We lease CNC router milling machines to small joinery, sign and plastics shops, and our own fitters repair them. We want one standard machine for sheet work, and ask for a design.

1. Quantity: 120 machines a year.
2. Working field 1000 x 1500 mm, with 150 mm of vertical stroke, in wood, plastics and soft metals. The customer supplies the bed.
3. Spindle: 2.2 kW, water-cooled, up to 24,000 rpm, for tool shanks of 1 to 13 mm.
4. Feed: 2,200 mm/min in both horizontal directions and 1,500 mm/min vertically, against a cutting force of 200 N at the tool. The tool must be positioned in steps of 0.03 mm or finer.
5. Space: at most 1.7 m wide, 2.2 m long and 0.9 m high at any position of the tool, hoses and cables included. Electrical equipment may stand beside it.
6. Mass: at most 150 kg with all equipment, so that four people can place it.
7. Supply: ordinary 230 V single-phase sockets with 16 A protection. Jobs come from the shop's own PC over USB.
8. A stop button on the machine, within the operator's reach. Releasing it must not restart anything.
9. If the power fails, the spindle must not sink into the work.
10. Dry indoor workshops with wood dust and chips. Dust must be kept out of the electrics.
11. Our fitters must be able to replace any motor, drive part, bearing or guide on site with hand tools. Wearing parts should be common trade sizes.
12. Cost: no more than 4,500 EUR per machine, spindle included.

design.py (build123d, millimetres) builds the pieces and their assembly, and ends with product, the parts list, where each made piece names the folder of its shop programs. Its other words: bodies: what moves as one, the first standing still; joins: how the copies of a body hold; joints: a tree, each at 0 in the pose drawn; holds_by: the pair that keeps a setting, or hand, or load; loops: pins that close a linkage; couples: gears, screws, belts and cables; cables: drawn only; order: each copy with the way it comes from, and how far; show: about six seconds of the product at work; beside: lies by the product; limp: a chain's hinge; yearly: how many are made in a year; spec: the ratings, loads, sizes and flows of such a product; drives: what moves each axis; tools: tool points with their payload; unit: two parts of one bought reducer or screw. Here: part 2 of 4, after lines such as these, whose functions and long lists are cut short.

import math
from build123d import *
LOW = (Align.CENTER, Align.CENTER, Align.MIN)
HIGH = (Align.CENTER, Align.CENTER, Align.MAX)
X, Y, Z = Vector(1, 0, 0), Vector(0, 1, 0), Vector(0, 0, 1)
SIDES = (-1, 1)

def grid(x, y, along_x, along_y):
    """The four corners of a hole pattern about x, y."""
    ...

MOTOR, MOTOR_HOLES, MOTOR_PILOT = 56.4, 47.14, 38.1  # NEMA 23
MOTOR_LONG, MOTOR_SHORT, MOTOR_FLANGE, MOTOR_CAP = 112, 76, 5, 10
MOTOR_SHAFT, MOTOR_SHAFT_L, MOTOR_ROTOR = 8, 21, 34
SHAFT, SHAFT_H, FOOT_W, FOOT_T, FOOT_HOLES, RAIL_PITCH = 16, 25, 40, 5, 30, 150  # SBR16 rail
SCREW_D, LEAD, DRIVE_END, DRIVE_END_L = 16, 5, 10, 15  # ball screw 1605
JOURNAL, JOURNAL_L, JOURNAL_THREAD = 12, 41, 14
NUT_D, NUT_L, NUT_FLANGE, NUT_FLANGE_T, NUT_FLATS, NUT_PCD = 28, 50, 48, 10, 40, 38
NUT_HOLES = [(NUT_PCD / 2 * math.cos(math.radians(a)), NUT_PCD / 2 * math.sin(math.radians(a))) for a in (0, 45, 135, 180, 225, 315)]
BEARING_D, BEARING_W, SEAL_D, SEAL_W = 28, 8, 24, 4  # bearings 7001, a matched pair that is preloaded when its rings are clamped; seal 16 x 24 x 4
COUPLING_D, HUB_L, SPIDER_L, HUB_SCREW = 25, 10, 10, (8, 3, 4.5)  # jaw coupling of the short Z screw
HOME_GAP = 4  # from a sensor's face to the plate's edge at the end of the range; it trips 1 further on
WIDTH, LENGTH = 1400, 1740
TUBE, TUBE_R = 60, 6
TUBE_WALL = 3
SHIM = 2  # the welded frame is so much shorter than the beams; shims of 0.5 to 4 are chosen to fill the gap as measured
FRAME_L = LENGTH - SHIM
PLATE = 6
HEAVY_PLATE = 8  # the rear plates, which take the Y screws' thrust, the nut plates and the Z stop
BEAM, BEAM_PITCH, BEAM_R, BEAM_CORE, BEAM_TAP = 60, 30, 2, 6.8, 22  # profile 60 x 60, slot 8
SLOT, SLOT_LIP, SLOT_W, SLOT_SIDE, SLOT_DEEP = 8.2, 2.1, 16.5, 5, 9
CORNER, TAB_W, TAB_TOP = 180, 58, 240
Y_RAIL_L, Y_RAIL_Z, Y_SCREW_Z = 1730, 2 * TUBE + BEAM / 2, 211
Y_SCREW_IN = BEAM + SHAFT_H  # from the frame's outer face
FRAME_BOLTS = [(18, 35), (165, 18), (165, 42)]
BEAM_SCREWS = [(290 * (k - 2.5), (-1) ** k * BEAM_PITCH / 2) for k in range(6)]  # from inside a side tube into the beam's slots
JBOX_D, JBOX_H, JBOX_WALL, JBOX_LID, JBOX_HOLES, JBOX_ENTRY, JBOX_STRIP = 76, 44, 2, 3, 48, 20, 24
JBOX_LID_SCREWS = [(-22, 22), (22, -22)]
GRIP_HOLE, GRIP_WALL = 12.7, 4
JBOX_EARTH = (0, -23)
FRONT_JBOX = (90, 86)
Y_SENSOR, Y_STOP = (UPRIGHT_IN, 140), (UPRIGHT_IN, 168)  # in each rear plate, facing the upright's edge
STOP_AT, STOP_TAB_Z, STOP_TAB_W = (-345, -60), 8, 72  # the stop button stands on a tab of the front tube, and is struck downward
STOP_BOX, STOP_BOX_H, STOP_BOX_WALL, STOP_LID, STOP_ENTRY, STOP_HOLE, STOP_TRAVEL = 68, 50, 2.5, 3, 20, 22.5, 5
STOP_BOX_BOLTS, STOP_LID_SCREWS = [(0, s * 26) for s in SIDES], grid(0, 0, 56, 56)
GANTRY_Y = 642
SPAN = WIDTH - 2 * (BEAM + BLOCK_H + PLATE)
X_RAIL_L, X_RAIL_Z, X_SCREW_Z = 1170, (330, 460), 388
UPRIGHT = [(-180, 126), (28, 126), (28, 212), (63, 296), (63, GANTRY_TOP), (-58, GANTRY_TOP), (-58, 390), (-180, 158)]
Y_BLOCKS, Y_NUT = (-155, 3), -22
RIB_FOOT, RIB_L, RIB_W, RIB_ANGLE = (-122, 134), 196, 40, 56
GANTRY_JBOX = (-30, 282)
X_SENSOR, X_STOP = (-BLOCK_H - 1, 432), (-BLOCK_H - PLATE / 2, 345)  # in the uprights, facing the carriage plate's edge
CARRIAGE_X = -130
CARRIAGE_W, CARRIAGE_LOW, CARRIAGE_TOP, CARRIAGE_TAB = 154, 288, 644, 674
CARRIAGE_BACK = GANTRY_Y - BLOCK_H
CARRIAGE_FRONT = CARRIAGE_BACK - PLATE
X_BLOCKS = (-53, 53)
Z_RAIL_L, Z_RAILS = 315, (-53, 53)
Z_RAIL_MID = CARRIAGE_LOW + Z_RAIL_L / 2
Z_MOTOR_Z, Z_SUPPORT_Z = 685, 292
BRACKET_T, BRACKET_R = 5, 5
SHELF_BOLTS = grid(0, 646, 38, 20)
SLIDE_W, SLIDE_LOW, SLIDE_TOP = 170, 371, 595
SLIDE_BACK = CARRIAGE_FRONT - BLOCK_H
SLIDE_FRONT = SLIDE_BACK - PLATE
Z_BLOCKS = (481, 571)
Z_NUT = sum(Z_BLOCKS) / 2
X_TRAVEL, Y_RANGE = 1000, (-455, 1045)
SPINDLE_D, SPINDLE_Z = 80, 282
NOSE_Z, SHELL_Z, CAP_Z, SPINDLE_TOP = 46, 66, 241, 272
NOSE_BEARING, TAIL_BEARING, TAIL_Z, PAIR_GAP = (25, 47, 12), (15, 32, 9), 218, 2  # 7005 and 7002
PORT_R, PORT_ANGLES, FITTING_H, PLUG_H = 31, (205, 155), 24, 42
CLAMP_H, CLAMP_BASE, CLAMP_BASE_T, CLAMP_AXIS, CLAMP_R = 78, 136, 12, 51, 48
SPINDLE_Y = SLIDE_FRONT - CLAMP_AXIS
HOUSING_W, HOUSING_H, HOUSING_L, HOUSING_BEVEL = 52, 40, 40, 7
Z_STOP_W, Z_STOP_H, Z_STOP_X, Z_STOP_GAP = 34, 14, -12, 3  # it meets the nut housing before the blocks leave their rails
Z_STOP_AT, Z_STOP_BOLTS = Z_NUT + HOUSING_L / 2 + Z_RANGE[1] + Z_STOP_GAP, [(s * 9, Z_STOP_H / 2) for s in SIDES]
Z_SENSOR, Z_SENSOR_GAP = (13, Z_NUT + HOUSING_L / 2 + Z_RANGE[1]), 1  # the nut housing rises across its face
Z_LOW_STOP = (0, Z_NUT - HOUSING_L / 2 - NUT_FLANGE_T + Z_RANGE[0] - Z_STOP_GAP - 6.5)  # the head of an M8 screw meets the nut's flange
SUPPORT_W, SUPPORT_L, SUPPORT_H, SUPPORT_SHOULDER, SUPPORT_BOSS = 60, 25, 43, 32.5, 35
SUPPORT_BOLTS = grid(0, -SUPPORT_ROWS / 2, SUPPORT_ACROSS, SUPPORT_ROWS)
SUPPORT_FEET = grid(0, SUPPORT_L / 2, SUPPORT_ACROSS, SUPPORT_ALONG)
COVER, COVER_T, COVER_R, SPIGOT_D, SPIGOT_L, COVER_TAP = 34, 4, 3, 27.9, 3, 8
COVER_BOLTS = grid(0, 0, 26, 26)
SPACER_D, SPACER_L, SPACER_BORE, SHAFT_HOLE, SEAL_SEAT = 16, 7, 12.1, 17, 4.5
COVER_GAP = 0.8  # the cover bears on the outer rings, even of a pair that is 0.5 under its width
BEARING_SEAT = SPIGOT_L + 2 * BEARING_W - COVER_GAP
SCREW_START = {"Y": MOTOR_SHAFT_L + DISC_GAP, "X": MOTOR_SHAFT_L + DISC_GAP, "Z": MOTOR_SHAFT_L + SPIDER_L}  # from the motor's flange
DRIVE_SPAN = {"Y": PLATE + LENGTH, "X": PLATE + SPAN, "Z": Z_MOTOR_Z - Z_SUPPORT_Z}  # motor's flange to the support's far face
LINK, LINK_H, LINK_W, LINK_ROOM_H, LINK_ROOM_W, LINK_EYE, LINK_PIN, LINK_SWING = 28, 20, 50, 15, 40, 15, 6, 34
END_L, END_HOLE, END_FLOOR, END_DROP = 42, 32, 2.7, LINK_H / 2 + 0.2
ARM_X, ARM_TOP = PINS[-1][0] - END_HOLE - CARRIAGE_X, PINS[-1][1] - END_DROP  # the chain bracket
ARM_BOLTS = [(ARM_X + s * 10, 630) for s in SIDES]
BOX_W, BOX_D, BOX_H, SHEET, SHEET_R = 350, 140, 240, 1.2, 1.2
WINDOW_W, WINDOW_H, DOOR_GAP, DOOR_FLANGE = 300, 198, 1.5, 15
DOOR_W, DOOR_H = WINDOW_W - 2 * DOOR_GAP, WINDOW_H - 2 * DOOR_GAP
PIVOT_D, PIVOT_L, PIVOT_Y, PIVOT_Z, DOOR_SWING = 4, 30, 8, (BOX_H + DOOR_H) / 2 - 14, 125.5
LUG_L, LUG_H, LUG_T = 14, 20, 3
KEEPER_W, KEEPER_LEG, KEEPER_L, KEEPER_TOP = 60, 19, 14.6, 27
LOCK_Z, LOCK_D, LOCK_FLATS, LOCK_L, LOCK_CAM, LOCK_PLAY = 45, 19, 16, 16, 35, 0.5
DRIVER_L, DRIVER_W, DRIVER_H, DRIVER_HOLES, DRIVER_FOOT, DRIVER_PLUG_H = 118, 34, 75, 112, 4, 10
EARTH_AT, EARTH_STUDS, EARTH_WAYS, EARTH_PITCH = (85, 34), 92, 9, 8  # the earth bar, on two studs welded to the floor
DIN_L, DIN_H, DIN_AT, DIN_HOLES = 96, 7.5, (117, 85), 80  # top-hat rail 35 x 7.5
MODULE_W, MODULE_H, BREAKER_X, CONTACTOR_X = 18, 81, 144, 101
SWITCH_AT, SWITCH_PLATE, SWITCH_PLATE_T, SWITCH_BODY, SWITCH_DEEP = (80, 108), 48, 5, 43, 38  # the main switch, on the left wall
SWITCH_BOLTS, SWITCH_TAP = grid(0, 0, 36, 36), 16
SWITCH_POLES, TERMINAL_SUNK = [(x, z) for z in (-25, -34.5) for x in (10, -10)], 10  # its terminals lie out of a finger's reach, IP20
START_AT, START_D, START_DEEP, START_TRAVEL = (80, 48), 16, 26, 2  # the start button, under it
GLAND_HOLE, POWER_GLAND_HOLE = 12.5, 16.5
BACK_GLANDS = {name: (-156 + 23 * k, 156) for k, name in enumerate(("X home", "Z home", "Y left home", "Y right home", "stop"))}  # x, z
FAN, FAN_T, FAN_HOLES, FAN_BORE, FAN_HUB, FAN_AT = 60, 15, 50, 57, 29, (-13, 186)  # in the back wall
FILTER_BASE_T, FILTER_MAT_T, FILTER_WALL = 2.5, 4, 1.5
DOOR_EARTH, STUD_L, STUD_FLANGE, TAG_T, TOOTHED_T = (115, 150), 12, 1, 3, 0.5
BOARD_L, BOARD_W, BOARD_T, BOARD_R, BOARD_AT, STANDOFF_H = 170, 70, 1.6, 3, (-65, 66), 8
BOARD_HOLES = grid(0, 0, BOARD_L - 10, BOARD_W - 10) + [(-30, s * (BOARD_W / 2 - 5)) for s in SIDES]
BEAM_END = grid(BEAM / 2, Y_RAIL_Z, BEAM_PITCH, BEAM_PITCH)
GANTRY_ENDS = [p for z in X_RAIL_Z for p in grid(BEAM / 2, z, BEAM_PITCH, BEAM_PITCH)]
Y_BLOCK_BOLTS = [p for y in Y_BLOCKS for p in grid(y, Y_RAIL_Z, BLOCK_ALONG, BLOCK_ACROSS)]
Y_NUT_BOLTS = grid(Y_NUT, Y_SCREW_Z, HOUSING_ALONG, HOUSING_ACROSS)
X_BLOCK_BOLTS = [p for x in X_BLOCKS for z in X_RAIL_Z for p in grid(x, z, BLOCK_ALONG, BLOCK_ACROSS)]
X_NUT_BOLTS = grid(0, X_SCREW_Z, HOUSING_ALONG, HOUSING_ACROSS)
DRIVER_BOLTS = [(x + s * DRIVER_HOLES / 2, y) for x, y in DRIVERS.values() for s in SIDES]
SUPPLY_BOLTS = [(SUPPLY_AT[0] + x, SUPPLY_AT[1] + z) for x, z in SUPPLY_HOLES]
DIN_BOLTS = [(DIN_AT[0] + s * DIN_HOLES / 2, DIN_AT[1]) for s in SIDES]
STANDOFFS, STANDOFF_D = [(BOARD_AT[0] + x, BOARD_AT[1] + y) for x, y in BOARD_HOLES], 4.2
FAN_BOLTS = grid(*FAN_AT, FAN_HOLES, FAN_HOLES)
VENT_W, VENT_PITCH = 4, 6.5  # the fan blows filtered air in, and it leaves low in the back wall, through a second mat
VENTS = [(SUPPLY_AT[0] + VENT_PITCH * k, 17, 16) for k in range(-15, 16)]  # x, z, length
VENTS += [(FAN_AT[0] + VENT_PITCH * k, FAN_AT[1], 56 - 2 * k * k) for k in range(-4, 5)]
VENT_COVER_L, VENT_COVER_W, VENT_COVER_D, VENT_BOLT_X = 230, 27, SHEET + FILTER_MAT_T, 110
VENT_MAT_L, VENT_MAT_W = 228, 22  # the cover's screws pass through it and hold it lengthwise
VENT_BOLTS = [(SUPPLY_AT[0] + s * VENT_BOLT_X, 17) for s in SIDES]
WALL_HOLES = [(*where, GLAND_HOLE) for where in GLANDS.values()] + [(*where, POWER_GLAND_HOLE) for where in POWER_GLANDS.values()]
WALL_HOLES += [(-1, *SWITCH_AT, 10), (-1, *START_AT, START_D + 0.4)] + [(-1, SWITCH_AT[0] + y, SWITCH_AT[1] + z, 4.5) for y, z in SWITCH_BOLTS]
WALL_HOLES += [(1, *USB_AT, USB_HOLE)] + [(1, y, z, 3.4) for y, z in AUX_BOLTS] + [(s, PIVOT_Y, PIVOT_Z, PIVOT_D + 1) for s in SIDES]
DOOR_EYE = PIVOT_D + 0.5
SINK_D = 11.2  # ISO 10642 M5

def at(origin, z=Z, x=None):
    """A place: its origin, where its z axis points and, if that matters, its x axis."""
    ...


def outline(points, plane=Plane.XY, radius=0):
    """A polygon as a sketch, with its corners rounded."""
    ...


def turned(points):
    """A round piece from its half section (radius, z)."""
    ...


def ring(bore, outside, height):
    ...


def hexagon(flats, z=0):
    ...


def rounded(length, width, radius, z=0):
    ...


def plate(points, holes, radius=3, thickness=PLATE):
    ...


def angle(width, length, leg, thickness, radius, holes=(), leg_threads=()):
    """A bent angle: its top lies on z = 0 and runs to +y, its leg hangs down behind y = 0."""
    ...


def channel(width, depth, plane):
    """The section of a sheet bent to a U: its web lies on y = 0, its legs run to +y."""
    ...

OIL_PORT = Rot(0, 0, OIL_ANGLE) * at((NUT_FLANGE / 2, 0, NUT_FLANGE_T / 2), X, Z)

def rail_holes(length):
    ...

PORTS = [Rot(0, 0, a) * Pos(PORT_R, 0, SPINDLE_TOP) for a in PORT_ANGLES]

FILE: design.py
def make_spindle_plug():
    with BuildPart() as piece:
        extrude(rounded(30, 30, 4), 3)
        add(turned([(0, 3), (9.5, 3), (9.5, 8), (11.5, 8), (11.5, 18), (9, 18), (9, 28), (6, 34), (6, PLUG_H), (0, PLUG_H)]))
        with Locations((0, 0, PLUG_H - 4)):
            Box(19, 6, 6)  # cable clamp
        with Locations(*[(x, y, 3) for x, y in grid(0, 0, 22, 22)]):
            Cylinder(2.5, 1.5, align=LOW)
    return piece.part


# ================================================================ drag chain; a link runs along +x from its eye to its pin, and bends toward +z
def chain_piece(points, eyes, pins, bars):
    """Two cheeks with half-lapped eyes and pins at the given x, and cross bars (middle, length) above and below."""
    cheek = (LINK_W - LINK_ROOM_W) / 2
    with BuildPart() as piece:
        extrude(outline(points, Plane.XZ), LINK_W / 2, both=True)
        with Locations(*[at((x, 0, 0), Y) for x in eyes + pins]):
            Cylinder(LINK_EYE / 2, LINK_W)
        Box(8 * LINK, LINK_ROOM_W, 2 * LINK_H, mode=Mode.SUBTRACT)
        for x in eyes:
            with Locations(at((x, 0, 0), Y)):
                Cylinder(LINK_EYE / 2 + 0.2, LINK_ROOM_W + cheek + 0.2, mode=Mode.SUBTRACT)
                Hole(LINK_PIN / 2 + 0.1)
        for x in pins:
            with Locations(*[at((x, s * (LINK_ROOM_W + cheek - 0.2) / 2, 0), Y * s) for s in SIDES]):
                Cylinder(LINK_EYE / 2 + 0.2, cheek, align=LOW, mode=Mode.SUBTRACT)
                Cylinder(LINK_PIN / 2, cheek / 2 - 0.3, align=LOW)
        for x, length in bars:
            with Locations(*[(x, 0, s * (LINK_H + LINK_ROOM_H) / 4) for s in SIDES]):
                Box(length, LINK_ROOM_W, (LINK_H - LINK_ROOM_H) / 2)
    return piece.part


def link_end(x, way):
    """A cheek's end: square outside the bend, where it stops the chain straight, and notched inside."""
    notch = LINK_H / 2 * math.tan(math.radians(LINK_SWING / 2))
    return [(x + way * 0.05, -LINK_H / 2), (x + way * 0.25, 0), (x + way * notch, LINK_H / 2)][::-way]


def make_chain_link():
    return chain_piece(link_end(0, 1) + link_end(LINK, -1), [0], [LINK], [(LINK / 2, 12)])


def chain_end(way):
    """An end bracket: toward -x it has pins and its foot below, toward +x eyes and its foot above."""
    far = [(way * END_L, -LINK_H / 2), (way * END_L, LINK_H / 2)][::way]
    with BuildPart() as piece:
        add(chain_piece(link_end(0, way) + far, [0] * (way > 0), [0] * (way < 0), [(way * LINK / 2, 12)]))
        with Locations(at((way * (END_L - 16), 0, way * END_DROP), Z * way)):
            Box(32, LINK_W, END_FLOOR, align=HIGH)
        with Locations(*[at((way * END_HOLE, s * BEAM_PITCH / 2, way * END_DROP), Z * way) for s in SIDES]):
            Hole(2.75, END_FLOOR)
    return piece.part


def cable_tie(width):
    """Drawn tight round cables and hoses that lie side by side."""
    with BuildPart() as piece:
        with BuildSketch(Plane.YZ):
            SlotOverall(width, 10)
            SlotOverall(width - 2, 8, mode=Mode.SUBTRACT)
        extrude(amount=1.8, both=True)
        with Locations((0, 0, 4.5)):
            Box(6, 6, 3, align=LOW)
    return piece.part


def make_tie_mount():
    """It sits in a beam's slot, which runs along x under z = 0."""
    half = [(9, 0.8), (9, 0), (4, 0), (4, -SLOT_LIP), (7, -SLOT_LIP), (7, -4.5)]
    with BuildPart() as piece:
        extrude(outline(half + [(-y, z) for y, z in reversed(half)], Plane.YZ), 6, both=True)
        with Locations((0, -5, 0.8)):
            Box(8, 3, 2.2, align=LOW)
            Box(3.8, 3, 1.1, align=LOW, mode=Mode.SUBTRACT)  # eye
    return piece.part


# ================================================================ junction boxes
JBOX_ENTRIES = [Rot(0, 0, a) * at((JBOX_D / 2 + 0.5, 0, JBOX_ENTRY), X) for a in (90, 180, 270, 0)]  # motor lead, cable, two shut


def make_junction_box():
    with BuildPart() as piece:
        Cylinder(JBOX_D / 2, JBOX_H, align=LOW)
        with Locations((0, 0, JBOX_H)):
            Hole(JBOX_D / 2 - JBOX_WALL, JBOX_H - JBOX_WALL)
        with Locations(*[(x, y, JBOX_H) for x, y in JBOX_LID_SCREWS]):
            Cylinder(5.5, JBOX_H, align=HIGH)
            Hole(1.1, 10)
        with Locations(*JBOX_ENTRIES):
            Cylinder(8.5, GRIP_WALL, align=HIGH)
            Hole(GRIP_HOLE / 2, 1)
        with Locations(*JBOX_ENTRIES[:2]):
            Hole(GRIP_HOLE / 2, GRIP_WALL)
        with Locations(JBOX_EARTH):
            Hole(9, JBOX_WALL)  # the floor's knock-out, over the earth stud
        with GridLocations(JBOX_HOLES, 0, 2, 1):
            Hole(2.25, JBOX_WALL)
    return piece.part


def cord_grip(cord, hole=GRIP_HOLE, wall=GRIP_WALL):
    neck = hole / 2
    return turned([(cord / 2, 2), (neck + 1.2, 2), (neck + 1.2, 0), (neck, 0), (neck, -wall), (neck + 0.5, -wall), (neck - 1, -9), (cord / 2, -9)])


def make_junction_lid():
    with BuildPart() as piece:
        Cylinder(JBOX_D / 2 + 0.5, JBOX_LID, align=LOW)
        fillet(piece.edges().sort_by(Axis.Z)[-1], 1.5)
        with Locations(*JBOX_LID_SCREWS):
            Hole(1.6)
    return piece.part


def make_junction_terminals():
    with BuildPart() as piece:
        with Locations((0, 0, JBOX_WALL)):
            Box(JBOX_STRIP, JBOX_STRIP, JBOX_ENTRY + 6, align=LOW)
        with Locations(*[(x, y, JBOX_WALL + JBOX_ENTRY + 6) for x, y in grid(0, 0, 14, 14) + [(0, 0)]]):
            Hole(2.5, 3)  # a screw for each of the motor's four wires, and one for earth
    return piece.part


# ================================================================ control box
def make_box_front():
    """The front with its window, and both side walls."""
    with BuildPart() as piece:
        extrude(channel(BOX_W, BOX_D, Plane.XY), BOX_H)
        with BuildSketch(Plane.XZ):
            with Locations((0, BOX_H / 2)):
                RectangleRounded(WINDOW_W, WINDOW_H, 1)
        extrude(amount=-SHEET, mode=Mode.SUBTRACT)
        for side, y, z, size in WALL_HOLES:
            with Locations(at((side * BOX_W / 2, y, z), X * side)):
                Hole(size / 2, 2 * SHEET)
    return piece.part


SHELL_W, SHELL_D = BOX_W - 2 * SHEET, BOX_D - SHEET


def make_box_shell():
    """Top, back and floor."""
    with BuildPart() as piece:
        extrude(channel(BOX_H, SHELL_D, Plane((0, BOX_D, BOX_H / 2), x_dir=Z, z_dir=X)), SHELL_W / 2, both=True)
        fillet(piece.edges().filter_by(Axis.Z).group_by(Axis.Y)[0], SHEET_R + 0.3)
        with Locations(*[(x, y, BOX_H) for x, y in DRIVER_BOLTS]):
            Hole(2.25, 2 * SHEET)
        with Locations(*[at((x, BOX_D, z), Y) for x, z in SUPPLY_BOLTS + DIN_BOLTS + FAN_BOLTS + VENT_BOLTS]):
            Hole(2.25, 2 * SHEET)
        with Locations(*[at((x, BOX_D, z), Y) for x, z in BACK_GLANDS.values()]):
            Hole(GLAND_HOLE / 2, 2 * SHEET)
        with Locations(*STANDOFFS):
            Hole(STANDOFF_D / 2, 2 * SHEET)
        with BuildSketch(Plane.XZ.offset(-BOX_D)):
            for x, z, length in VENTS:
                with Locations((x, z)):
                    SlotOverall(length, VENT_W, rotation=90)
        extrude(amount=SHEET, mode=Mode.SUBTRACT)
    return piece.part


def lock_section(play):
    with BuildSketch() as section:
        Circle((LOCK_D + play) / 2)
        Rectangle(LOCK_FLATS + play, 2 * LOCK_D, mode=Mode.INTERSECT)
    return section.sketch


def make_box_door():
    with BuildPart() as piece:
        extrude(channel(DOOR_W, DOOR_FLANGE, Plane.XY.offset((BOX_H - DOOR_H) / 2)), DOOR_H)
        extrude(at((0, 0, LOCK_Z), -Y) * lock_section(LOCK_PLAY), -SHEET, mode=Mode.SUBTRACT)
        with Locations(at((0, PIVOT_Y, PIVOT_Z), X)):
            Hole(DOOR_EYE / 2)
    return piece.part


LUG_HOLES = [(PIVOT_D, "drill", [(PIVOT_Y - SHEET, 0)])]


def make_door_lug():
    return plate([(0, -LUG_H / 2), (LUG_L, -LUG_H / 2), (LUG_L, LUG_H / 2), (0, LUG_H / 2)], LUG_HOLES, 1, LUG_T)


def make_door_keeper():
    """The door shuts against its leg, and the lock's cam reaches behind its top."""
    return angle(KEEPER_W, KEEPER_L, KEEPER_LEG, SHEET, SHEET_R)


def make_interface_board():
    with BuildPart() as piece:
        extrude(rounded(BOARD_L, BOARD_W, BOARD_R), BOARD_T)
        with Locations(*BOARD_HOLES):
            Hole(1.6)
    return piece.part


def make_lock_barrel():
    with BuildPart() as piece:
        Cone(11.5, 10, 2.5, align=LOW)
        extrude(lock_section(0), -LOCK_L)
        Hole(6.55)
        with Locations((0, 0, 2.5)):
            Hole(7.55, 1.6)
    return piece.part


def make_lock_plug():
    with BuildPart() as piece:
        add(turned([(0, -LOCK_L - 0.2), (6.5, -LOCK_L - 0.2), (6.5, 1), (7.5, 1), (7.5, 2.5), (0, 2.5)]))
        Box(8, 8, LOCK_L + 4, align=HIGH)  # square for the cam
        Box(2, 7.5, 16, mode=Mode.SUBTRACT)  # keyway
    return piece.part


def make_lock_cam():
    """It stands unlocked."""
    with BuildPart() as piece:
        with BuildSketch(Plane.XY.offset(-LOCK_L - 0.2)):
            with Locations((LOCK_CAM / 2 - 4, 0)):
                RectangleRounded(LOCK_CAM + 8, 16, 6)
            Rectangle(8, 8, mode=Mode.SUBTRACT)
        extrude(amount=-2)
    return piece.part


def make_stepper_driver():
    """It hangs by the edge of its heat sink, which lies on z = 0."""
    with BuildPart() as piece:
        Box(DRIVER_L, DRIVER_W, DRIVER_FOOT, align=HIGH)
        Box(DRIVER_L - 20, DRIVER_W, DRIVER_H, align=HIGH)
        with Locations(*[(8 * k, DRIVER_W / 2, -6) for k in range(-5, 6)]):
            Box(5, 16, DRIVER_H, align=HIGH, mode=Mode.SUBTRACT)  # fins
        with GridLocations(DRIVER_HOLES, 0, 2, 1):
            Hole(2.25)
        with GridLocations(DRIVER_L, 0, 2, 1):
            Box(DRIVER_L - DRIVER_HOLES, 4.5, DRIVER_FOOT, align=HIGH, mode=Mode.SUBTRACT)
    return piece.part


def make_driver_plugs():
    """Keyed screw plugs: motor at -x, supply in the middle, signals at +x."""
    with BuildPart() as piece:
        Box(84, 12, DRIVER_PLUG_H, align=HIGH)
        with Locations(*[at((5.08 * (k + 0.5), -6, -DRIVER_PLUG_H / 2), -Y) for k in range(-8, 8)]):
            Hole(1.6, 2)
    return piece.part


def power_supply(size, holes, thread, terminals, pitch):
    """Its base lies on z = 0, its terminals are on the step at +x."""
    length, width, height = size
    with BuildPart() as piece:
        Box(length, width, height, align=LOW)
        with Locations((length / 2, 0, height / 2)):
            Box(30, width, height, align=LOW, mode=Mode.SUBTRACT)
        with Locations((length / 2 - 7.5, 0, height / 2)):
            Box(8, terminals * pitch, 5, align=LOW)
            with GridLocations(0, pitch, 1, terminals + 1):
                Box(15, 1, 8, align=LOW)
        with Locations((-7.5, 0, height)):
            with GridLocations(8, 0, int(length / 12), 1):
                Box(3, 0.6 * width, 2, mode=Mode.SUBTRACT)  # vents
        with Locations(*holes):
            Hole(thread / 2, 6)
    return piece.part


def terminal_cover(size, terminals, pitch):
    """It is clipped on a supply's barriers; the wires come in under its lip."""
    length, _, height = size
    with BuildPart() as piece:
        with Locations((length / 2 + 1, 0, height / 2 + 9)):
            Box(16, terminals * pitch + 1, 1, align=(Align.MAX, Align.CENTER, Align.MAX))
            Box(1, terminals * pitch + 1, 4.5, align=(Align.MAX, Align.CENTER, Align.MAX))
    return piece.part


def make_filter_base():
    with BuildPart() as piece:
        extrude(rounded(FAN, FAN, 4), FILTER_BASE_T)
        Hole(FAN_BORE / 2 - 1)
        with GridLocations(FAN_HOLES, FAN_HOLES, 2, 2):
            Hole(2.25)
    return piece.part


def make_filter_mat():
    with BuildPart() as piece:
        with Locations((0, 0, FILTER_BASE_T)):
            Cylinder(FAN / 2 - 0.2, FILTER_MAT_T, align=LOW)
    return piece.part


def make_filter_grille():
    """It pulls off its base for the mat to be washed."""
    room = FILTER_BASE_T + FILTER_MAT_T
    with BuildPart() as piece:
        extrude(rounded(FAN + 2 * FILTER_WALL, FAN + 2 * FILTER_WALL, 4 + FILTER_WALL), room + FILTER_WALL)
        extrude(rounded(FAN, FAN, 4), room, mode=Mode.SUBTRACT)
        Hole(FAN_BORE / 2 - 1)
        with Locations((0, 0, room)):
            with GridLocations(10, 0, 5, 1):
                Box(FILTER_WALL, FAN, FILTER_WALL, align=LOW)
    return piece.part


def make_vent_cover():
    """It holds a filter mat over the outlet slots; its outer face lies on z = 0."""
    with BuildPart() as piece:
        extrude(channel(VENT_COVER_W, VENT_COVER_D, Plane.YZ), VENT_COVER_L / 2, both=True)
        with Locations(*[(s * VENT_BOLT_X, 0, SHEET) for s in SIDES]):
            Hole(2.25, 2 * SHEET)
        with BuildSketch():
            with GridLocations(VENT_PITCH, 0, 31, 1):
                SlotOverall(16, VENT_W, rotation=90)
        extrude(amount=SHEET, mode=Mode.SUBTRACT)
    return piece.part


def make_vent_mat():
    with BuildPart() as piece:
        with Locations((0, 0, SHEET)):
            Box(VENT_MAT_L, VENT_MAT_W, FILTER_MAT_T, align=LOW)
        with GridLocations(2 * VENT_BOLT_X, 0, 2, 1):
            Hole(2.25)
    return piece.part


def make_fan_frame():
    """It blows toward -z."""
    with BuildPart() as piece:
        extrude(rounded(FAN, FAN, 4), FAN_T)
        Hole(FAN_BORE / 2)
        Cylinder(FAN_HUB / 2, 2.4, align=LOW)
        with PolarLocations(0, 3):
            Box(FAN_BORE / 2 + 0.5, 4, 2.4, align=(Align.MIN, Align.CENTER, Align.MIN))
        Cylinder(4, FAN_T - 3, align=LOW)
        with GridLocations(FAN_HOLES, FAN_HOLES, 2, 2):
            Hole(2.15)
    return piece.part


def make_fan_rotor():
    with BuildPart() as piece:
        add(turned([(4.05, 2.6), (FAN_HUB / 2, 2.6), (FAN_HUB / 2, FAN_T - 1), (0, FAN_T - 1), (0, FAN_T - 2.9), (4.05, FAN_T - 2.9)]))
        with PolarLocations(FAN_HUB / 2 + 5.5, 7):
            with Locations(Pos(0, 0, 8.5) * Rot(40, 0, 0)):
                Box(14, 13, 1)
    return piece.part


def make_din_rail():
    half = [(13.5, 0), (13.5, DIN_H - 1), (17.5, DIN_H - 1), (17.5, DIN_H), (12.5, DIN_H), (12.5, 1)]
    with BuildPart() as piece:
        extrude(outline(half + [(-y, z) for y, z in reversed(half)], Plane.YZ), DIN_L / 2, both=True)
        with GridLocations(DIN_HOLES, 0, 2, 1):
            Hole(2.25)
    return piece.part


def din_module(modules, lever):
    """A modular device, its claws behind the top-hat rail's lips."""
    half = [(17.55, DIN_H), (17.55, DIN_H - 1), (16.9, DIN_H - 1), (17.9, 3), (MODULE_H / 2, 3), (MODULE_H / 2, 50), (22.5, 50), (22.5, 68)]
    with BuildPart() as piece:
        extrude(outline(half + [(-y, z) for y, z in reversed(half)], Plane.YZ), modules * MODULE_W / 2, both=True)
        if lever:
            with Locations((0, 5, 68)):
                Box(modules * MODULE_W - 6, 6, 8, align=LOW)
    return piece.part


def make_stop_body():
    with BuildPart() as piece:
        add(turned([(0, -16), (11, -16), (11, 0), (14.75, 0), (14.75, 11), (8.05, 11), (8.05, -5), (0, -5)]))
    return piece.part


def make_stop_head():
    return turned([(0, STOP_TRAVEL - 5), (8, STOP_TRAVEL - 5), (8, 20), (20, 22), (20, 32), (16, 37), (0, 39)])


def make_stop_contacts():
    with BuildPart() as piece:
        with Locations((0, 0, -10)):
            Box(30, 36, 37, align=HIGH)
            Hole(11, 6)
    return piece.part


def make_stop_box():
    inside = STOP_BOX - 2 * STOP_BOX_WALL
    with BuildPart() as piece:
        extrude(rounded(STOP_BOX, STOP_BOX, 6), STOP_BOX_H)
        extrude(rounded(inside, inside, 6 - STOP_BOX_WALL, STOP_BOX_WALL), STOP_BOX_H, mode=Mode.SUBTRACT)
        with Locations(*[(x, y, STOP_BOX_H) for x, y in STOP_LID_SCREWS]):
            Cylinder(4.5, STOP_BOX_H, align=HIGH)
            Hole(1.1, 10)
        with Locations(*STOP_BOX_BOLTS):
            Hole(2.25, STOP_BOX_WALL)
        with Locations(at((-STOP_BOX / 2, 0, STOP_ENTRY), -X)):
            Hole(GLAND_HOLE / 2, STOP_BOX_WALL)
    return piece.part


def make_stop_box_lid():
    with BuildPart() as piece:
        extrude(rounded(STOP_BOX, STOP_BOX, 6), -STOP_LID)
        fillet(piece.edges().group_by(Axis.Z)[-1], 1.5)
        Hole(STOP_HOLE / 2)
        with Locations(*STOP_LID_SCREWS):
            Hole(1.6)
    return piece.part


def make_main_switch_body():
    """It lies behind the wall, whose outer face is z = 0."""
    with BuildPart() as piece:
        extrude(rounded(SWITCH_BODY, SWITCH_BODY, 2, -SHEET), -SWITCH_DEEP)
        extrude(rounded(SWITCH_PLATE, SWITCH_PLATE, 3, -SHEET), -SWITCH_TAP - 2)
        Hole(3.05, 12)
        with Locations(*[(x, y, -SHEET) for x, y in SWITCH_BOLTS]):
            Hole(2, SWITCH_TAP)
        with Locations(*[at((x, s * SWITCH_BODY / 2, z), Y * s) for s in SIDES for x, z in SWITCH_POLES]):
            Hole(2, TERMINAL_SUNK)
    return piece.part


def make_main_switch_plate():
    with BuildPart() as piece:
        extrude(rounded(SWITCH_PLATE, SWITCH_PLATE, 3), SWITCH_PLATE_T)
        Hole(3.05)
        with Locations(*SWITCH_BOLTS):
            Hole(2.25)
    return piece.part


def make_main_switch_knob():
    with BuildPart() as piece:
        with Locations((0, 0, SWITCH_PLATE_T + 0.2)):
            Cylinder(14.5, 5, align=LOW)
            Cylinder(3, 17, align=HIGH)
        extrude(rounded(9, 34, 3, SWITCH_PLATE_T + 0.2), 20)
    return piece.part


def make_start_body():
    return turned([(0, -START_DEEP), (7, -START_DEEP), (7, -12), (START_D / 2, -12), (START_D / 2, 0), (11, 0), (11, 6), (6.6, 6), (6.6, -START_TRAVEL), (0, -START_TRAVEL)])


def make_start_cap():
    return turned([(0, 0), (6.5, 0), (6.5, 6.5), (5.5, 7.5), (0, 7.5)])


def make_earth_bar():
    """Each conductor has a hole and a screw of its own."""
    with BuildPart() as piece:
        Box(EARTH_STUDS + 10, 10, TAG_T, align=LOW)
        Box(EARTH_WAYS * EARTH_PITCH, 10, 9, align=LOW)
        with GridLocations(EARTH_STUDS, 0, 2, 1):
            Hole(2.25)
        with GridLocations(EARTH_PITCH, 0, EARTH_WAYS, 1):
            Cylinder(3, 12, align=LOW)
            with Locations(at((0, 5, 5), Y)):
                Hole(2, 2)
    return piece.part


def cable_gland(size, bore):
    with BuildPart() as piece:
        add(turned([(0, -8), (size / 2, -8), (size / 2, 5.5), (size / 2 + 1.4, 5.5), (size / 2 + 1.4, 16), (size / 2 - 1, 19), (0, 19)]))
        extrude(hexagon(size + 3), 3.5)
        extrude(hexagon(size + 3, 5.5), 8)
        Hole(bore / 2)
    return piece.part


# ================================================================ inverter and accessories
INVERTER_L, INVERTER_W, INVERTER_H = 257, 188, 182
INVERTER_AT = Pos(-16, -189, 0) * Rot(0, 0, 6)
KEYPAD_X, KEYPAD_L, KEYPAD_W = 24, 82, 72
INVERTER_EAVES, INVERTER_SEAM_Z, INVERTER_ENTRY_Z = 166, 60, 85
INVERTER_ENTRIES = {"speed": -28, "spindle": 0, "supply": 28}
CARTON, CARTON_AT = (160, 115, 125), Vector(216, -163, 0)
CASE, CASE_H = 24, 40


def make_inverter_case():
    """It lies on its back, keypad up, with its terminals toward -x."""
    with BuildPart() as piece:
        Box(INVERTER_L, INVERTER_W, INVERTER_H, align=LOW)
        chamfer(piece.edges().filter_by(Axis.X).group_by(Axis.Z)[-1], 14)
        fillet(piece.edges().filter_by(Axis.X).group_by(Axis.Z)[-1], 20)
        fillet([e for face in piece.faces().filter_by(Axis.X) for e in face.edges() if e.center().Z > 1], 5)
        with Locations((KEYPAD_X, 0, INVERTER_H)):
            Box(KEYPAD_L, KEYPAD_W, 12, mode=Mode.SUBTRACT)
            with Locations((KEYPAD_L / 2, 0)):
                Cylinder(12, 10, mode=Mode.SUBTRACT)  # finger notch
        with Locations(*[(0, s * INVERTER_W / 2, 0) for s in SIDES]):
            with GridLocations(INVERTER_L - 26, 0, 2, 1):
                Box(1, 2, INVERTER_EAVES, align=LOW, mode=Mode.SUBTRACT)  # seams of the end walls
            with Locations((0, 0, INVERTER_SEAM_Z), (0, 0, INVERTER_EAVES)):
                Box(INVERTER_L - 25, 2, 1, mode=Mode.SUBTRACT)  # seams of the base and the hood
            with Locations(at((-58, 0, INVERTER_EAVES - 8), Y)):
                Cylinder(3.5, 4, mode=Mode.SUBTRACT)  # catches of the terminal cover
        with Locations((-22, 0, INVERTER_H)):
            Box(1, INVERTER_W, 2, mode=Mode.SUBTRACT)  # seam of the terminal cover
        with Locations(*[at((-INVERTER_L / 2, y, INVERTER_ENTRY_Z), -X) for y in INVERTER_ENTRIES.values()]):
            Cylinder(11, 1.5, align=LOW)  # cable glands, drawn as plain rims; each must close round its own cable
            Hole(4.2, 8)
        with GridLocations(INVERTER_L, 0, 2, 1):
            Box(8, INVERTER_W - 12, 4, align=LOW)  # mounting flanges
        with Locations(at((INVERTER_L / 2, 0, 42), X)):
            Hole(29, 22)  # its fan draws air along the heat sink's fins; both lie outside the sealed room
            Cylinder(12, 22, align=HIGH)
            with PolarLocations(0, 3, angular_range=180):
                Box(60, 3, 2, align=HIGH)
        with Locations(*[(INVERTER_L / 2 - 18, 8 * k, 24) for k in range(-4, 5)]):
            Box(INVERTER_L, 5, 26, align=(Align.MAX, Align.CENTER, Align.CENTER), mode=Mode.SUBTRACT)
    return piece.part


def make_inverter_keypad():
    with BuildPart() as piece:
        Box(KEYPAD_L, KEYPAD_W, 7, align=LOW)
        with Locations(*[(x, y, 7) for x in (-30, -16, -2) for y in (-22, 0, 22) if (x, y) != (-2, -22)]):
            Box(9, 14, 3)
        with Locations((22, 0, 7)):
            Box(18, 54, 4, mode=Mode.SUBTRACT)
    return piece.part


def make_inverter_display():
    with BuildPart() as piece:
        with Locations((22, 0, 7)):
            Box(18, 54, 2, align=HIGH)
    return piece.part


def make_inverter_knob():
    with BuildPart() as piece:
        with Locations((-2, -24, 7)):
            Cone(7, 6, 18, align=LOW)
    return piece.part


def make_mains_plug():
    with BuildPart() as piece:
        add(turned([(0, 0), (5, 0), (7, 20), (18.5, 32), (18.5, 52), (0, 52)]))
        with Locations(*[(s * 9.5, 0, 52) for s in SIDES]):
            Cylinder(2.4, 19, align=LOW)  # CEE 7/7
    return piece.part


def make_usb_plug():
    with BuildPart() as piece:
        extrude(rounded(16, 8, 2), 28)
        Box(12, 4.5, 40, align=LOW)  # USB type A
    return piece.part


def make_boxed_pump():
    with BuildPart() as piece:
        Box(*CARTON, align=LOW)
        fillet(piece.edges(), 1)
    return piece.part


def make_cased_collet():
    with BuildPart() as piece:
        extrude(rounded(CASE, CASE, 2), CASE_H)
        chamfer(piece.edges().group_by(Axis.Z)[-1], 1)
    return piece.part


# ================================================================ fasteners
CAP_HEAD = {3: (5.5, 2.5), 4: (7, 3), 5: (8.5, 4), 6: (10, 5), 8: (13, 6)}  # head, key


def shank(size, length):
    return [(0, -length), (size / 2 - 0.4, -length), (size / 2, 0.4 - length)]


def socket_screw(section, key, depth):
    with BuildPart() as piece:
        add(turned(section))
        extrude(hexagon(key, section[-1][1]), -depth, mode=Mode.SUBTRACT)
    return piece.part


def cap_screw(size, length):
    head, key = CAP_HEAD[size]
    return socket_screw(shank(size, length) + [(size / 2, 0), (head / 2, 0), (head / 2, 0.9 * size), (0.45 * head, size), (0, size)], key, 0.55 * size)


def button_screw(size, length):
    head, key = {5: (9.5, 3), 6: (10.5, 4)}[size]
    crown = [(head / 2, 0.1 * size), (0.4 * head, 0.38 * size), (0.25 * head, 0.55 * size), (0, 0.55 * size)]
    return socket_screw(shank(size, length) + [(size / 2, 0), (head / 2, 0)] + crown, key, 0.35 * size)


def make_flange_screw():
    return socket_screw(shank(5, 10) + [(2.5, 0), (5.9, 0), (5.9, 1), (4.4, 1), (2.4, 2.75), (0, 2.75)], 3, 1.75)


def sunk_screw(length):
    return socket_screw(shank(5, length) + [(2.5, 2.5 - SINK_D / 2), (SINK_D / 2 - 0.3, -0.3), (SINK_D / 2 - 0.3, 0), (0, 0)], 3, 2)


def make_spring_pin():
    with BuildPart() as piece:
        with Locations((0, 0, -PIVOT_L / 2)):
            Cylinder(PIVOT_D / 2, PIVOT_L)
            chamfer(piece.edges().filter_by(GeomType.CIRCLE), 0.75, 0.4)
            Cylinder(PIVOT_D / 2 - 0.8, PIVOT_L, mode=Mode.SUBTRACT)
        with Locations((0, -PIVOT_D / 2, -PIVOT_L / 2)):
            Box(0.48, PIVOT_D, PIVOT_L, mode=Mode.SUBTRACT)
    return piece.part


def pan_screw(size, length):
    head, high = {2.9: (5.5, 2.4), 3: (5.6, 2.4), 4: (8, 3.1)}[size]
    with BuildPart() as piece:
        add(turned(shank(size, length) + [(size / 2, 0), (head / 2, 0), (head / 2, 0.45 * high), (0.3 * head, high), (0, high)]))
        with Locations(Pos(0, 0, high), Pos(0, 0, high) * Rot(0, 0, 90)):
            Box(0.5 * head, 0.7, high, mode=Mode.SUBTRACT)
    return piece.part


def hex_nut(size, flats, height):
    with BuildPart() as piece:
        extrude(hexagon(flats), height)
        Hole(size / 2)
    return piece.part


def make_insert_nut():
    with BuildPart() as piece:
        add(hex_nut(5, 8, 4.7))
        add(turned([(2.5, 4.7), (3.75, 4.7), (3.2, 6.2), (2.5, 6.2)]))
    return piece.part


def make_earth_stud():
    return turned([(0, 0), (2.75, 0), (2.75, STUD_FLANGE), (2, STUD_FLANGE), (2, STUD_L - 0.4), (1.6, STUD_L), (0, STUD_L)])


def make_earth_tag():
    # The ring terminal is drawn as one plain ring, without its crimp barrel
    return ring(4.3, 16, TAG_T)


def make_toothed_washer():
    with BuildPart() as piece:
        add(ring(4.3, 8, TOOTHED_T))
        with PolarLocations(4, 8):
            Box(1.8, 1.2, 2, mode=Mode.SUBTRACT)
    return piece.part


def make_hammer_nut():
    """Its shoulders bear under the slot's lips on z = 0; the slot runs along x."""
    with BuildPart() as piece:
        extrude(outline([(-8, 0), (-8, -2.4), (-6.2, -4.2), (6.2, -4.2), (8, -2.4), (8, 0)], Plane.YZ), 3.9, both=True)
        Box(7.8, 7.8, 1.6, align=LOW)
        Hole(2.5)
    return piece.part


# ================================================================ where each copy sits, in the order of assembly
PLACES, BODIES, JOINS, ORDER = {}, {"base": []}, [], []
FLIP = Rot(0, 180, 0)


def copies(piece, body, *places):
    """Enters copies of a piece on a body, and gives their names."""
    known = PLACES.setdefault(piece, [])
    names = [f"{piece}-{len(known) + k + 1}" for k in range(len(places))]
    known += places
    BODIES.setdefault(body, []).extend(names)
    return names


def spot(place, x=0, y=0, z=0):
    return (place * Pos(x, y, z)).position


def axis_of(place):
    return spot(place, z=1) - spot(place)


def turned_up(place, feature):
    """The place, turned half round if that feature of its piece would point down."""
    return place * Rot(0, 0, 180 * (axis_of(place * feature).Z < -0.5))


def put(names, way=None, travel=60):
    if way is None:
        return {"put": names}
    return {"put": names, "path": way} if isinstance(way, list) else {"put": names, "from": way, "travel": travel}


def fasten(piece, body, places, travel=45):
    """A step that drives screws, nuts or washers in along their own axis."""
    return put(copies(piece, body, *places), axis_of(places[0]), travel)


def group(name, steps, way, travel=60):
    return [{"group": name, "steps": steps}, put(["@" + name], way, travel)]


def join(first, others, how):
    JOINS.extend([a, b, how] for a in first for b in others)


def on_face(place, spots, z=PLATE):
    """Places that stand out of a plate's top face, or out of its underside at z = 0 and below."""
    return [place * Pos(x, y, z) * (Pos() if z > 0 else FLIP) for x, y in spots]


def beam_bolts(body, places):
    return [fasten("Washer M8", body, places), fasten("Beam bolt", body, [p * Pos(0, 0, 1.6) for p in places])]


def rail(axis, body, place, length, slot_end=None):
    """A supported rail, on hammer nuts that slide in from slot_end, or else on tapped holes."""
    steps = []
    if slot_end:
        steps.append(put(copies("Hammer nut", body, *[place * Pos(x, y, -SLOT_LIP) for x, y in rail_holes(length)]), slot_end, length))
    steps.append(put(copies(f"{axis} rail foot", body, place) + copies(f"{axis} rail shaft", body, place), axis_of(place), 40))
    return steps + [fasten("Screw M5x12" if slot_end else "Screw M5x10", body, on_face(place, rail_holes(length), FOOT_T))]


def blocks(body, place, along, way, travel):
    places = [place * Pos(x, 0, 0) for x in along]
    return put(copies("Rail block", body, *places) + copies("Ball bushing", body, *places), way, travel)

class Drive:
    """Motor, coupling, ball screw, nut and fixed support. place: the motor's flange, z along the screw, -y toward the rail's beam."""

    def __init__(self, name, place, fixed, moving, nut_middle):
        self.name, self.axis, self.place, self.fixed, self.moving = name, name[0], place, fixed, moving
        self.body = name.lower() + " screw"
        self.way = axis_of(place)
        self.nut_at = place * Pos(0, 0, nut_middle + HOUSING_L / 2) * Rot(0, 0, 180)
        self.hub_at = place * Pos(0, 0, MOTOR_SHAFT_L - HUB_L)
        self.cover_at = place * Pos(0, 0, DRIVE_SPAN[self.axis] - SUPPORT_L - COVER_GAP)
        self.support_at = self.cover_at * Pos(0, 0, COVER_GAP) * FLIP

    def hub_screw(self, place):
        return fasten("Screw M3x10", self.body, [place * at(HUB_SCREW, Y)])

    def hub(self, piece, place, shaft):
        hub = copies(piece, self.body, place)
        join(hub, shaft, "clamp")
        return [put(hub, axis_of(place), 30), self.hub_screw(place)]

    def coupling_steps(self):
        """What goes on the screw's drive end: one jaw hub on Z, and else the whole disc coupling, through the motor's pilot hole."""
        place = turned_up(self.place * Pos(0, 0, SCREW_START[self.axis] + HUB_L) * Rot(0, 0, 90) * FLIP, at(HUB_SCREW, Y))
        if self.axis == "Z":
            return self.hub("Screw hub", place, self.screw)
        self.motor_hub, hub = copies("Disc motor hub", self.body, self.hub_at), copies("Disc screw hub", self.body, place)
        join(hub, self.screw, "clamp")
        return [put(hub + copies("Coupling disc", self.body, self.hub_at * Pos(0, 0, HUB_L)) + self.motor_hub, -self.way), self.hub_screw(place)]

    def screw_steps(self, way):
        """The screw is built up on the bench, and laid in whole."""
        far, near, shoulder = self.way, -self.way, self.cover_at * Pos(0, 0, -COVER_T)
        housing, cover = copies("Support housing", self.fixed, self.support_at), copies("Support cover", self.fixed, self.cover_at)
        seals = copies("Shaft seal", self.fixed, self.support_at * Pos(0, 0, -BEARING_SEAT - SEAL_SEAT), self.cover_at * Pos(0, 0, SPIGOT_L - SEAL_SEAT))
        join(housing, seals[:1], "press")
        join(cover, seals[1:], "press")
        seats = [shoulder * Pos(0, 0, SPACER_L + k * BEARING_W) for k in (1, 0)]
        support = [put(housing), put(seals[:1], near, 30),
                   *[put(copies("Bearing outer ring", self.fixed, seat) + copies("Bearing inner ring", self.body, seat), near, 30) for seat in seats],
                   *group(self.name + " cover", [put(cover), put(seals[1:], far, 10)], near, 20),
                   fasten("Screw M3x10", self.fixed, on_face(self.cover_at, COVER_BOLTS, -COVER_T))]
        self.screw = copies(f"{self.axis} ball screw", self.body, self.place * Pos(0, 0, SCREW_START[self.axis] + DRIVE_END_L))
        port_up = turned_up(self.nut_at, OIL_PORT)
        self.nut = copies("Ball nut", self.moving, port_up)
        return group(self.name + " screw", [
            put(self.screw + self.nut),
            # The Z nut has no room for a nipple: its short screw is greased with a brush, with the slide down
            fasten("Oil plug" if self.axis == "Z" else "Grease nipple", self.moving, [port_up * OIL_PORT]),
            put(copies("Nut housing", self.moving, self.nut_at), near, (spot(self.nut_at) - spot(self.place)).length),
            fasten("Screw M5x20", self.moving, on_face(self.nut_at, NUT_HOLES, NUT_FLANGE_T)),
            put(copies("Bearing spacer", self.body, shoulder), far),
            *group(self.name + " support", support, far),
            put(copies("Bearing spacer", self.body, shoulder * Pos(0, 0, SPACER_L + 2 * BEARING_W)), far),
            fasten("Lock nut", self.body, [shoulder * Pos(0, 0, 2 * SPACER_L + 2 * BEARING_W)])], way) + self.coupling_steps()

    def through_bolts(self, wall):
        return [fasten("Screw M5x40", self.fixed, [self.support_at * Pos(x, y) for x, y in SUPPORT_BOLTS]),
                fasten("Nut M5", self.fixed, on_face(self.support_at, SUPPORT_BOLTS, -SUPPORT_L - wall))]

    def motor_steps(self, lead_turn):
        kind, length = ("Z motor", MOTOR_SHORT) if self.axis == "Z" else ("Motor", MOTOR_LONG)
        cap_at = self.place * Pos(0, 0, -length) * Rot(0, 0, lead_turn)
        self.lead = spot(cap_at, MOTOR / 2 + 2, 0, MOTOR_CAP / 2)
        self.stator, self.rotor = copies(kind + " stator", self.fixed, self.place), copies(kind + " rotor", self.body, self.place)
        case = copies(kind + " flange", self.fixed, self.place) + copies(kind + " cap", self.fixed, cap_at)
        # M4 screws let the motor float in its pilot hole; they are tightened with the nut run up to it
        bolts = fasten("Screw M4x14", self.fixed, on_face(self.place, grid(0, 0, MOTOR_HOLES, MOTOR_HOLES), -MOTOR_FLANGE), length + 10)
        motor = case + self.stator + self.rotor
        if self.axis != "Z":
            join(self.motor_hub, self.rotor, "clamp")
            return [put(motor, -self.way), bolts, self.hub_screw(self.hub_at)]
        motor += copies("Z motor brake", self.fixed, cap_at)
        return [*group(self.name + " motor", [put(motor), *self.hub("Motor hub", self.hub_at, self.rotor),
                                              put(copies("Spider", self.body, self.hub_at * Pos(0, 0, HUB_L)), self.way, 20)], -self.way), bolts]


SENSOR_AT = {}


def home_sensor(name, body, seat, reach):
    """A sensor screwed through a plate, so far that its face lies reach below the seat of its lock nut."""
    SENSOR_AT[name] = seat * Pos(0, 0, -reach)
    return [fasten("Home sensor", body, [SENSOR_AT[name]]), fasten("Sensor nut", body, [seat])]


def earth_stud(body, place, sheet):
    """It is welded on before coating, and masked."""
    step = fasten("Earth stud", body, [place])
    join(step["put"], sheet, "weld")
    return step


def earth_nuts(body, *places):
    return [fasten(piece, body, [place * Pos(0, 0, STUD_FLANGE + TAG_T + z) for place in places], 20) for piece, z in (("Toothed washer", 0), ("Nut M4", TOOTHED_T))]


def earth_joint(body, place):
    return [fasten("Earth tag", body, [place * Pos(0, 0, STUD_FLANGE)]), *earth_nuts(body, place)]


def junction_box(body, place):
    grips = copies("Lead grip", body, place * JBOX_ENTRIES[0]) + copies("Cord grip", body, place * JBOX_ENTRIES[1])
    return [*earth_joint(body, place * Pos(JBOX_EARTH)),
            put(copies("Junction box", body, place) + copies("Junction terminals", body, place) + grips, axis_of(place)),
            fasten("Pan screw M4x8", body, on_face(place, [(s * JBOX_HOLES / 2, 0) for s in SIDES], JBOX_WALL), 60),
            fasten("Junction lid", body, [place * Pos(0, 0, JBOX_H)]),
            fasten("Lid screw", body, on_face(place, JBOX_LID_SCREWS, JBOX_H + JBOX_LID))]


def corner_place(side, y, thickness):
    """A plate across a corner of the base, with its front face at y."""
    return at((side * WIDTH / 2, y + thickness * (side < 0), 0), Y * side, X * -side)


# The welded base, the side beams and the Y guides
BEAM_X = (WIDTH - BEAM) / 2
FRONT_AT = {s: corner_place(s, -PLATE, PLATE) for s in SIDES}
REAR_AT = {s: corner_place(s, LENGTH, HEAVY_PLATE) for s in SIDES}
JBOX_AT = {s: at((s * (WIDTH / 2 - FRONT_JBOX[0]), -PLATE, FRONT_JBOX[1]), -Y) for s in SIDES}
X_JBOX_AT = at((-SPAN / 2 - PLATE, GANTRY_Y + GANTRY_JBOX[0], GANTRY_JBOX[1]), -X, -Y)
STOP_TAB_AT = Pos(*STOP_AT, STOP_TAB_Z)
SIDE_TUBE_AT = {s: at((s * BEAM_X, FRAME_L / 2, 1.5 * TUBE), Z, Y) for s in SIDES}
cross_tubes = copies("End tube", "base", Pos(0, TUBE / 2, TUBE / 2), Pos(0, FRAME_L - TUBE / 2, TUBE / 2) * Rot(0, 0, 180))
cross_tubes += copies("Middle tube", "base", Pos(0, FRAME_L / 2, TUBE / 2))
side_tubes, stop_tab = copies("Side tube", "base", *SIDE_TUBE_AT.values()), copies("Stop tab", "base", STOP_TAB_AT)
join(cross_tubes, side_tubes, "weld")  # MIG fillets
join(cross_tubes[:1], stop_tab, "weld")
ORDER += [put(cross_tubes), put(stop_tab, -Y)]
for s in SIDES:
    for end_tube, y in zip(cross_tubes, (TUBE_WALL, FRAME_L - TUBE_WALL - HEAVY_PLATE)):
        nut_plate = copies("Nut plate", "base", corner_place(s, y, HEAVY_PLATE))
        join([end_tube], nut_plate, "weld")  # two plug welds, made while the jig's screws hold it
        ORDER += [put(nut_plate, X * s, CORNER + 20)]
ORDER += [put(side_tubes, Z, 80)]
for s in SIDES:
    fore, aft = PLATE * (s < 0), HEAVY_PLATE * (s > 0)
    sheet = copies("Front plate", "base", FRONT_AT[s])
    rail_at = at((s * (WIDTH / 2 - BEAM), LENGTH / 2, Y_RAIL_Z), X * -s, Y)
    under_beam = [SIDE_TUBE_AT[s] * Pos(x, y, TUBE / 2) for x, y in BEAM_SCREWS]  # screwed from below, with the frame on trestles
    ORDER += [*group(sheet[0].lower(), [put(sheet), earth_stud("base", JBOX_AT[s] * Pos(JBOX_EARTH), sheet)], -Y),
              fasten("Frame screw", "base", on_face(FRONT_AT[s], FRAME_BOLTS, fore)),
              put(copies("Side beam", "base", at((s * BEAM_X, LENGTH / 2, Y_RAIL_Z), Y)), Z, 130), *beam_bolts("base", on_face(FRONT_AT[s], BEAM_END, fore)),
              put(copies("Hammer nut", "base", *[place * FLIP * Pos(0, 0, -SLOT_LIP) for place in under_beam]), Y, LENGTH),
              fasten("Flange screw", "base", [place * FLIP * Pos(0, 0, TUBE_WALL) for place in under_beam], 80),
              *rail("Y", "base", rail_at, Y_RAIL_L, Y), blocks("gantry", rail_at, [GANTRY_Y + y - LENGTH / 2 for y in Y_BLOCKS], Y, 1320),
              put(copies("Frame shim", "base", corner_place(s, FRAME_L, SHIM)), Y),
              put(copies("Rear plate", "base", REAR_AT[s]), Y), fasten("Frame screw", "base", on_face(REAR_AT[s], FRAME_BOLTS, aft)),
              *beam_bolts("base", on_face(REAR_AT[s], BEAM_END, aft))]

# The gantry
UPRIGHT_AT = {s: at((s * SPAN / 2 - PLATE * (s < 0), GANTRY_Y, 0), X) for s in SIDES}
RIB_WAY = Vector(0, math.cos(math.radians(RIB_ANGLE)), math.sin(math.radians(RIB_ANGLE)))


def upright(side, piece):
    sheet = copies(piece, "gantry", UPRIGHT_AT[side])
    rib = copies("Rib", "gantry", at((side * SPAN / 2, GANTRY_Y + RIB_FOOT[0], RIB_FOOT[1]), RIB_WAY.cross(X * -side), RIB_WAY))
    join(sheet, rib, "weld")  # stitched MIG fillets
    studs = [earth_stud("gantry", X_JBOX_AT * Pos(JBOX_EARTH), sheet)] if side < 0 else []
    return [*group(piece, [put(sheet), put(rib, X * -side), *studs], [Y * -300, Z * 400]),
            fasten("Screw M5x16", "gantry", on_face(UPRIGHT_AT[side], Y_BLOCK_BOLTS, PLATE * (side < 0)))]


ORDER += [*upright(-1, "Left upright"), put(copies("Gantry beam", "gantry", *[at((0, GANTRY_Y + BEAM / 2, z), X) for z in X_RAIL_Z]), Y, 80),
          *beam_bolts("gantry", on_face(UPRIGHT_AT[-1], GANTRY_ENDS, 0))]
for z in X_RAIL_Z:
    rail_at = at((0, GANTRY_Y, z), -Y)
    ORDER += [*rail("X", "gantry", rail_at, X_RAIL_L, X), blocks("carriage", rail_at, [CARRIAGE_X + x for x in X_BLOCKS], X, 820)]
ORDER += [*upright(1, "Right upright"), *beam_bolts("gantry", on_face(UPRIGHT_AT[1], GANTRY_ENDS))]

# The Y and X drives
Y_DRIVES = {s: Drive(name, at((s * (WIDTH / 2 - Y_SCREW_IN), -PLATE, Y_SCREW_Z), Y, Z * -s), "base", "gantry", PLATE + GANTRY_Y + Y_NUT)
            for s, name in zip(SIDES, ("Y left", "Y right"))}
X_DRIVE = Drive("X", at((-SPAN / 2 - PLATE, GANTRY_Y - SHAFT_H, X_SCREW_Z), X, Z), "gantry", "carriage", SPAN / 2 + PLATE + CARRIAGE_X)
Z_DRIVE = Drive("Z", at((CARRIAGE_X, CARRIAGE_FRONT - SHAFT_H, Z_MOTOR_Z), -Z), "carriage", "slide", Z_MOTOR_Z - Z_NUT)
DRIVES = [*Y_DRIVES.values(), X_DRIVE, Z_DRIVE]
JOURNAL_OUT = JOURNAL_L - SUPPORT_L - COVER_T + 1
for s, drive in Y_DRIVES.items():
    ORDER += [*drive.screw_steps([Y * -JOURNAL_OUT, X * s * (STUD_L + 2), Z * 40, X * s * 150]), *drive.through_bolts(HEAVY_PLATE),
              fasten("Screw M5x14", "gantry", on_face(UPRIGHT_AT[s], Y_NUT_BOLTS, PLATE * (s < 0))), *drive.motor_steps(180 * (s < 0))]
ORDER += [*X_DRIVE.screw_steps([X * -JOURNAL_OUT, Y * -250]), *X_DRIVE.through_bolts(PLATE), *X_DRIVE.motor_steps(180)]

# The carriage with the Z drive
CARRIAGE_AT = at((CARRIAGE_X, CARRIAGE_BACK, 0), -Y)
ORDER += [put(copies("Carriage plate", "carriage", CARRIAGE_AT), -Y),
          fasten("Sunk screw", "carriage", on_face(CARRIAGE_AT, X_BLOCK_BOLTS + X_NUT_BOLTS))]
for x in Z_RAILS:
    rail_at = at((CARRIAGE_X + x, CARRIAGE_FRONT, Z_RAIL_MID), -Y, Z)
    ORDER += [*rail("Z", "carriage", rail_at, Z_RAIL_L), blocks("slide", rail_at, [z - Z_RAIL_MID for z in Z_BLOCKS], Z, 230)]
Z_STOP_PLACE = CARRIAGE_AT * Pos(Z_STOP_X, Z_STOP_AT, PLATE)
ORDER += [put(copies("Z stop", "carriage", Z_STOP_PLACE), -Y), fasten("Screw M5x14", "carriage", on_face(Z_STOP_PLACE, Z_STOP_BOLTS, HEAVY_PLATE)),
          fasten("Screw M8x10", "carriage", on_face(CARRIAGE_AT, [Z_LOW_STOP])), *Z_DRIVE.screw_steps(-Y),
          fasten("Screw M6x40", "carriage", on_face(CARRIAGE_AT, [(x, Z_SUPPORT_Z + z) for x, z in SUPPORT_FEET], PLATE + SUPPORT_SHOULDER)),
          put(copies("Motor shelf", "carriage", at((CARRIAGE_X, CARRIAGE_BACK + BRACKET_T, Z_MOTOR_Z), Z, -X)), Z),
          put(copies("Chain bracket", "carriage", Pos(CARRIAGE_X + ARM_X, CARRIAGE_BACK, ARM_TOP)), Y),
          fasten("Screw M5x12", "carriage", on_face(CARRIAGE_AT, SHELF_BOLTS + ARM_BOLTS)), *Z_DRIVE.motor_steps(-90)]

# A home sensor for each motor, and the screws whose tips are the stops of X and Y
Y_REAR_ROOM = LENGTH - (GANTRY_Y + Y_RANGE[1] + UPRIGHT[1][0])
X_END_ROOM = (SPAN - X_TRAVEL - CARRIAGE_W) / 2
for s, drive in Y_DRIVES.items():
    sensor_seat, stop_seat = on_face(REAR_AT[s], [Y_SENSOR, Y_STOP], HEAVY_PLATE * (s > 0))
    ORDER += [*home_sensor(drive.name, "base", sensor_seat, HEAVY_PLATE + Y_REAR_ROOM - HOME_GAP), fasten("Screw M6x30", "base", [stop_seat]),
              fasten("Screw M6x16", "gantry", on_face(UPRIGHT_AT[s], [X_STOP], PLATE * (s > 0)))]
ORDER += home_sensor("X", "gantry", *on_face(UPRIGHT_AT[-1], [X_SENSOR], 0), PLATE + X_END_ROOM - HOME_GAP)
ORDER += home_sensor("Z", "carriage", *on_face(CARRIAGE_AT, [Z_SENSOR], 0), PLATE + SHAFT_H - HOUSING_H / 2 - Z_SENSOR_GAP)

# The slide and the spindle
SLIDE_AT = at((CARRIAGE_X, SLIDE_BACK, 0), -Y)
CLAMP_AT = at((CARRIAGE_X, SLIDE_FRONT, SLIDE_LOW + CLAMP_H), -Z)
SPINDLE_AT = Pos(CARRIAGE_X, SPINDLE_Y, SPINDLE_Z)
NOSE_SEATS = [SPINDLE_AT * Pos(0, 0, SHELL_Z + k * (NOSE_BEARING[2] + PAIR_GAP)) for k in (0, 1)]
TAIL_SEATS = [SPINDLE_AT * Pos(0, 0, TAIL_Z + k * (TAIL_BEARING[2] + PAIR_GAP)) for k in (0, 1)]
spindle = [name for piece in ("Spindle shell", "Spindle nose", "Spindle cap", "Spindle stator") for name in copies(piece, "slide", SPINDLE_AT)]
spindle += copies("Hose fitting", "slide", *[SPINDLE_AT * port for port in PORTS]) + copies("Spindle plug", "slide", SPINDLE_AT * Pos(0, 0, SPINDLE_TOP))
spindle += copies("Nose bearing outer ring", "slide", *NOSE_SEATS) + copies("Tail bearing outer ring", "slide", *TAIL_SEATS)
spindle += copies("Nose bearing inner ring", "spindle", *NOSE_SEATS) + copies("Tail bearing inner ring", "spindle", *TAIL_SEATS)
spindle += copies("Spindle shaft", "spindle", SPINDLE_AT)
slide_plate = copies("Spindle plate", "slide", SLIDE_AT)
cheeks = copies("Slide cheek", "slide", *[at((CARRIAGE_X + s * SLIDE_W / 2 - PLATE * (s > 0), SLIDE_BACK, 0), X) for s in SIDES])
join(slide_plate, cheeks, "weld")  # short MIG stitches from outside, clear of the blocks' seats
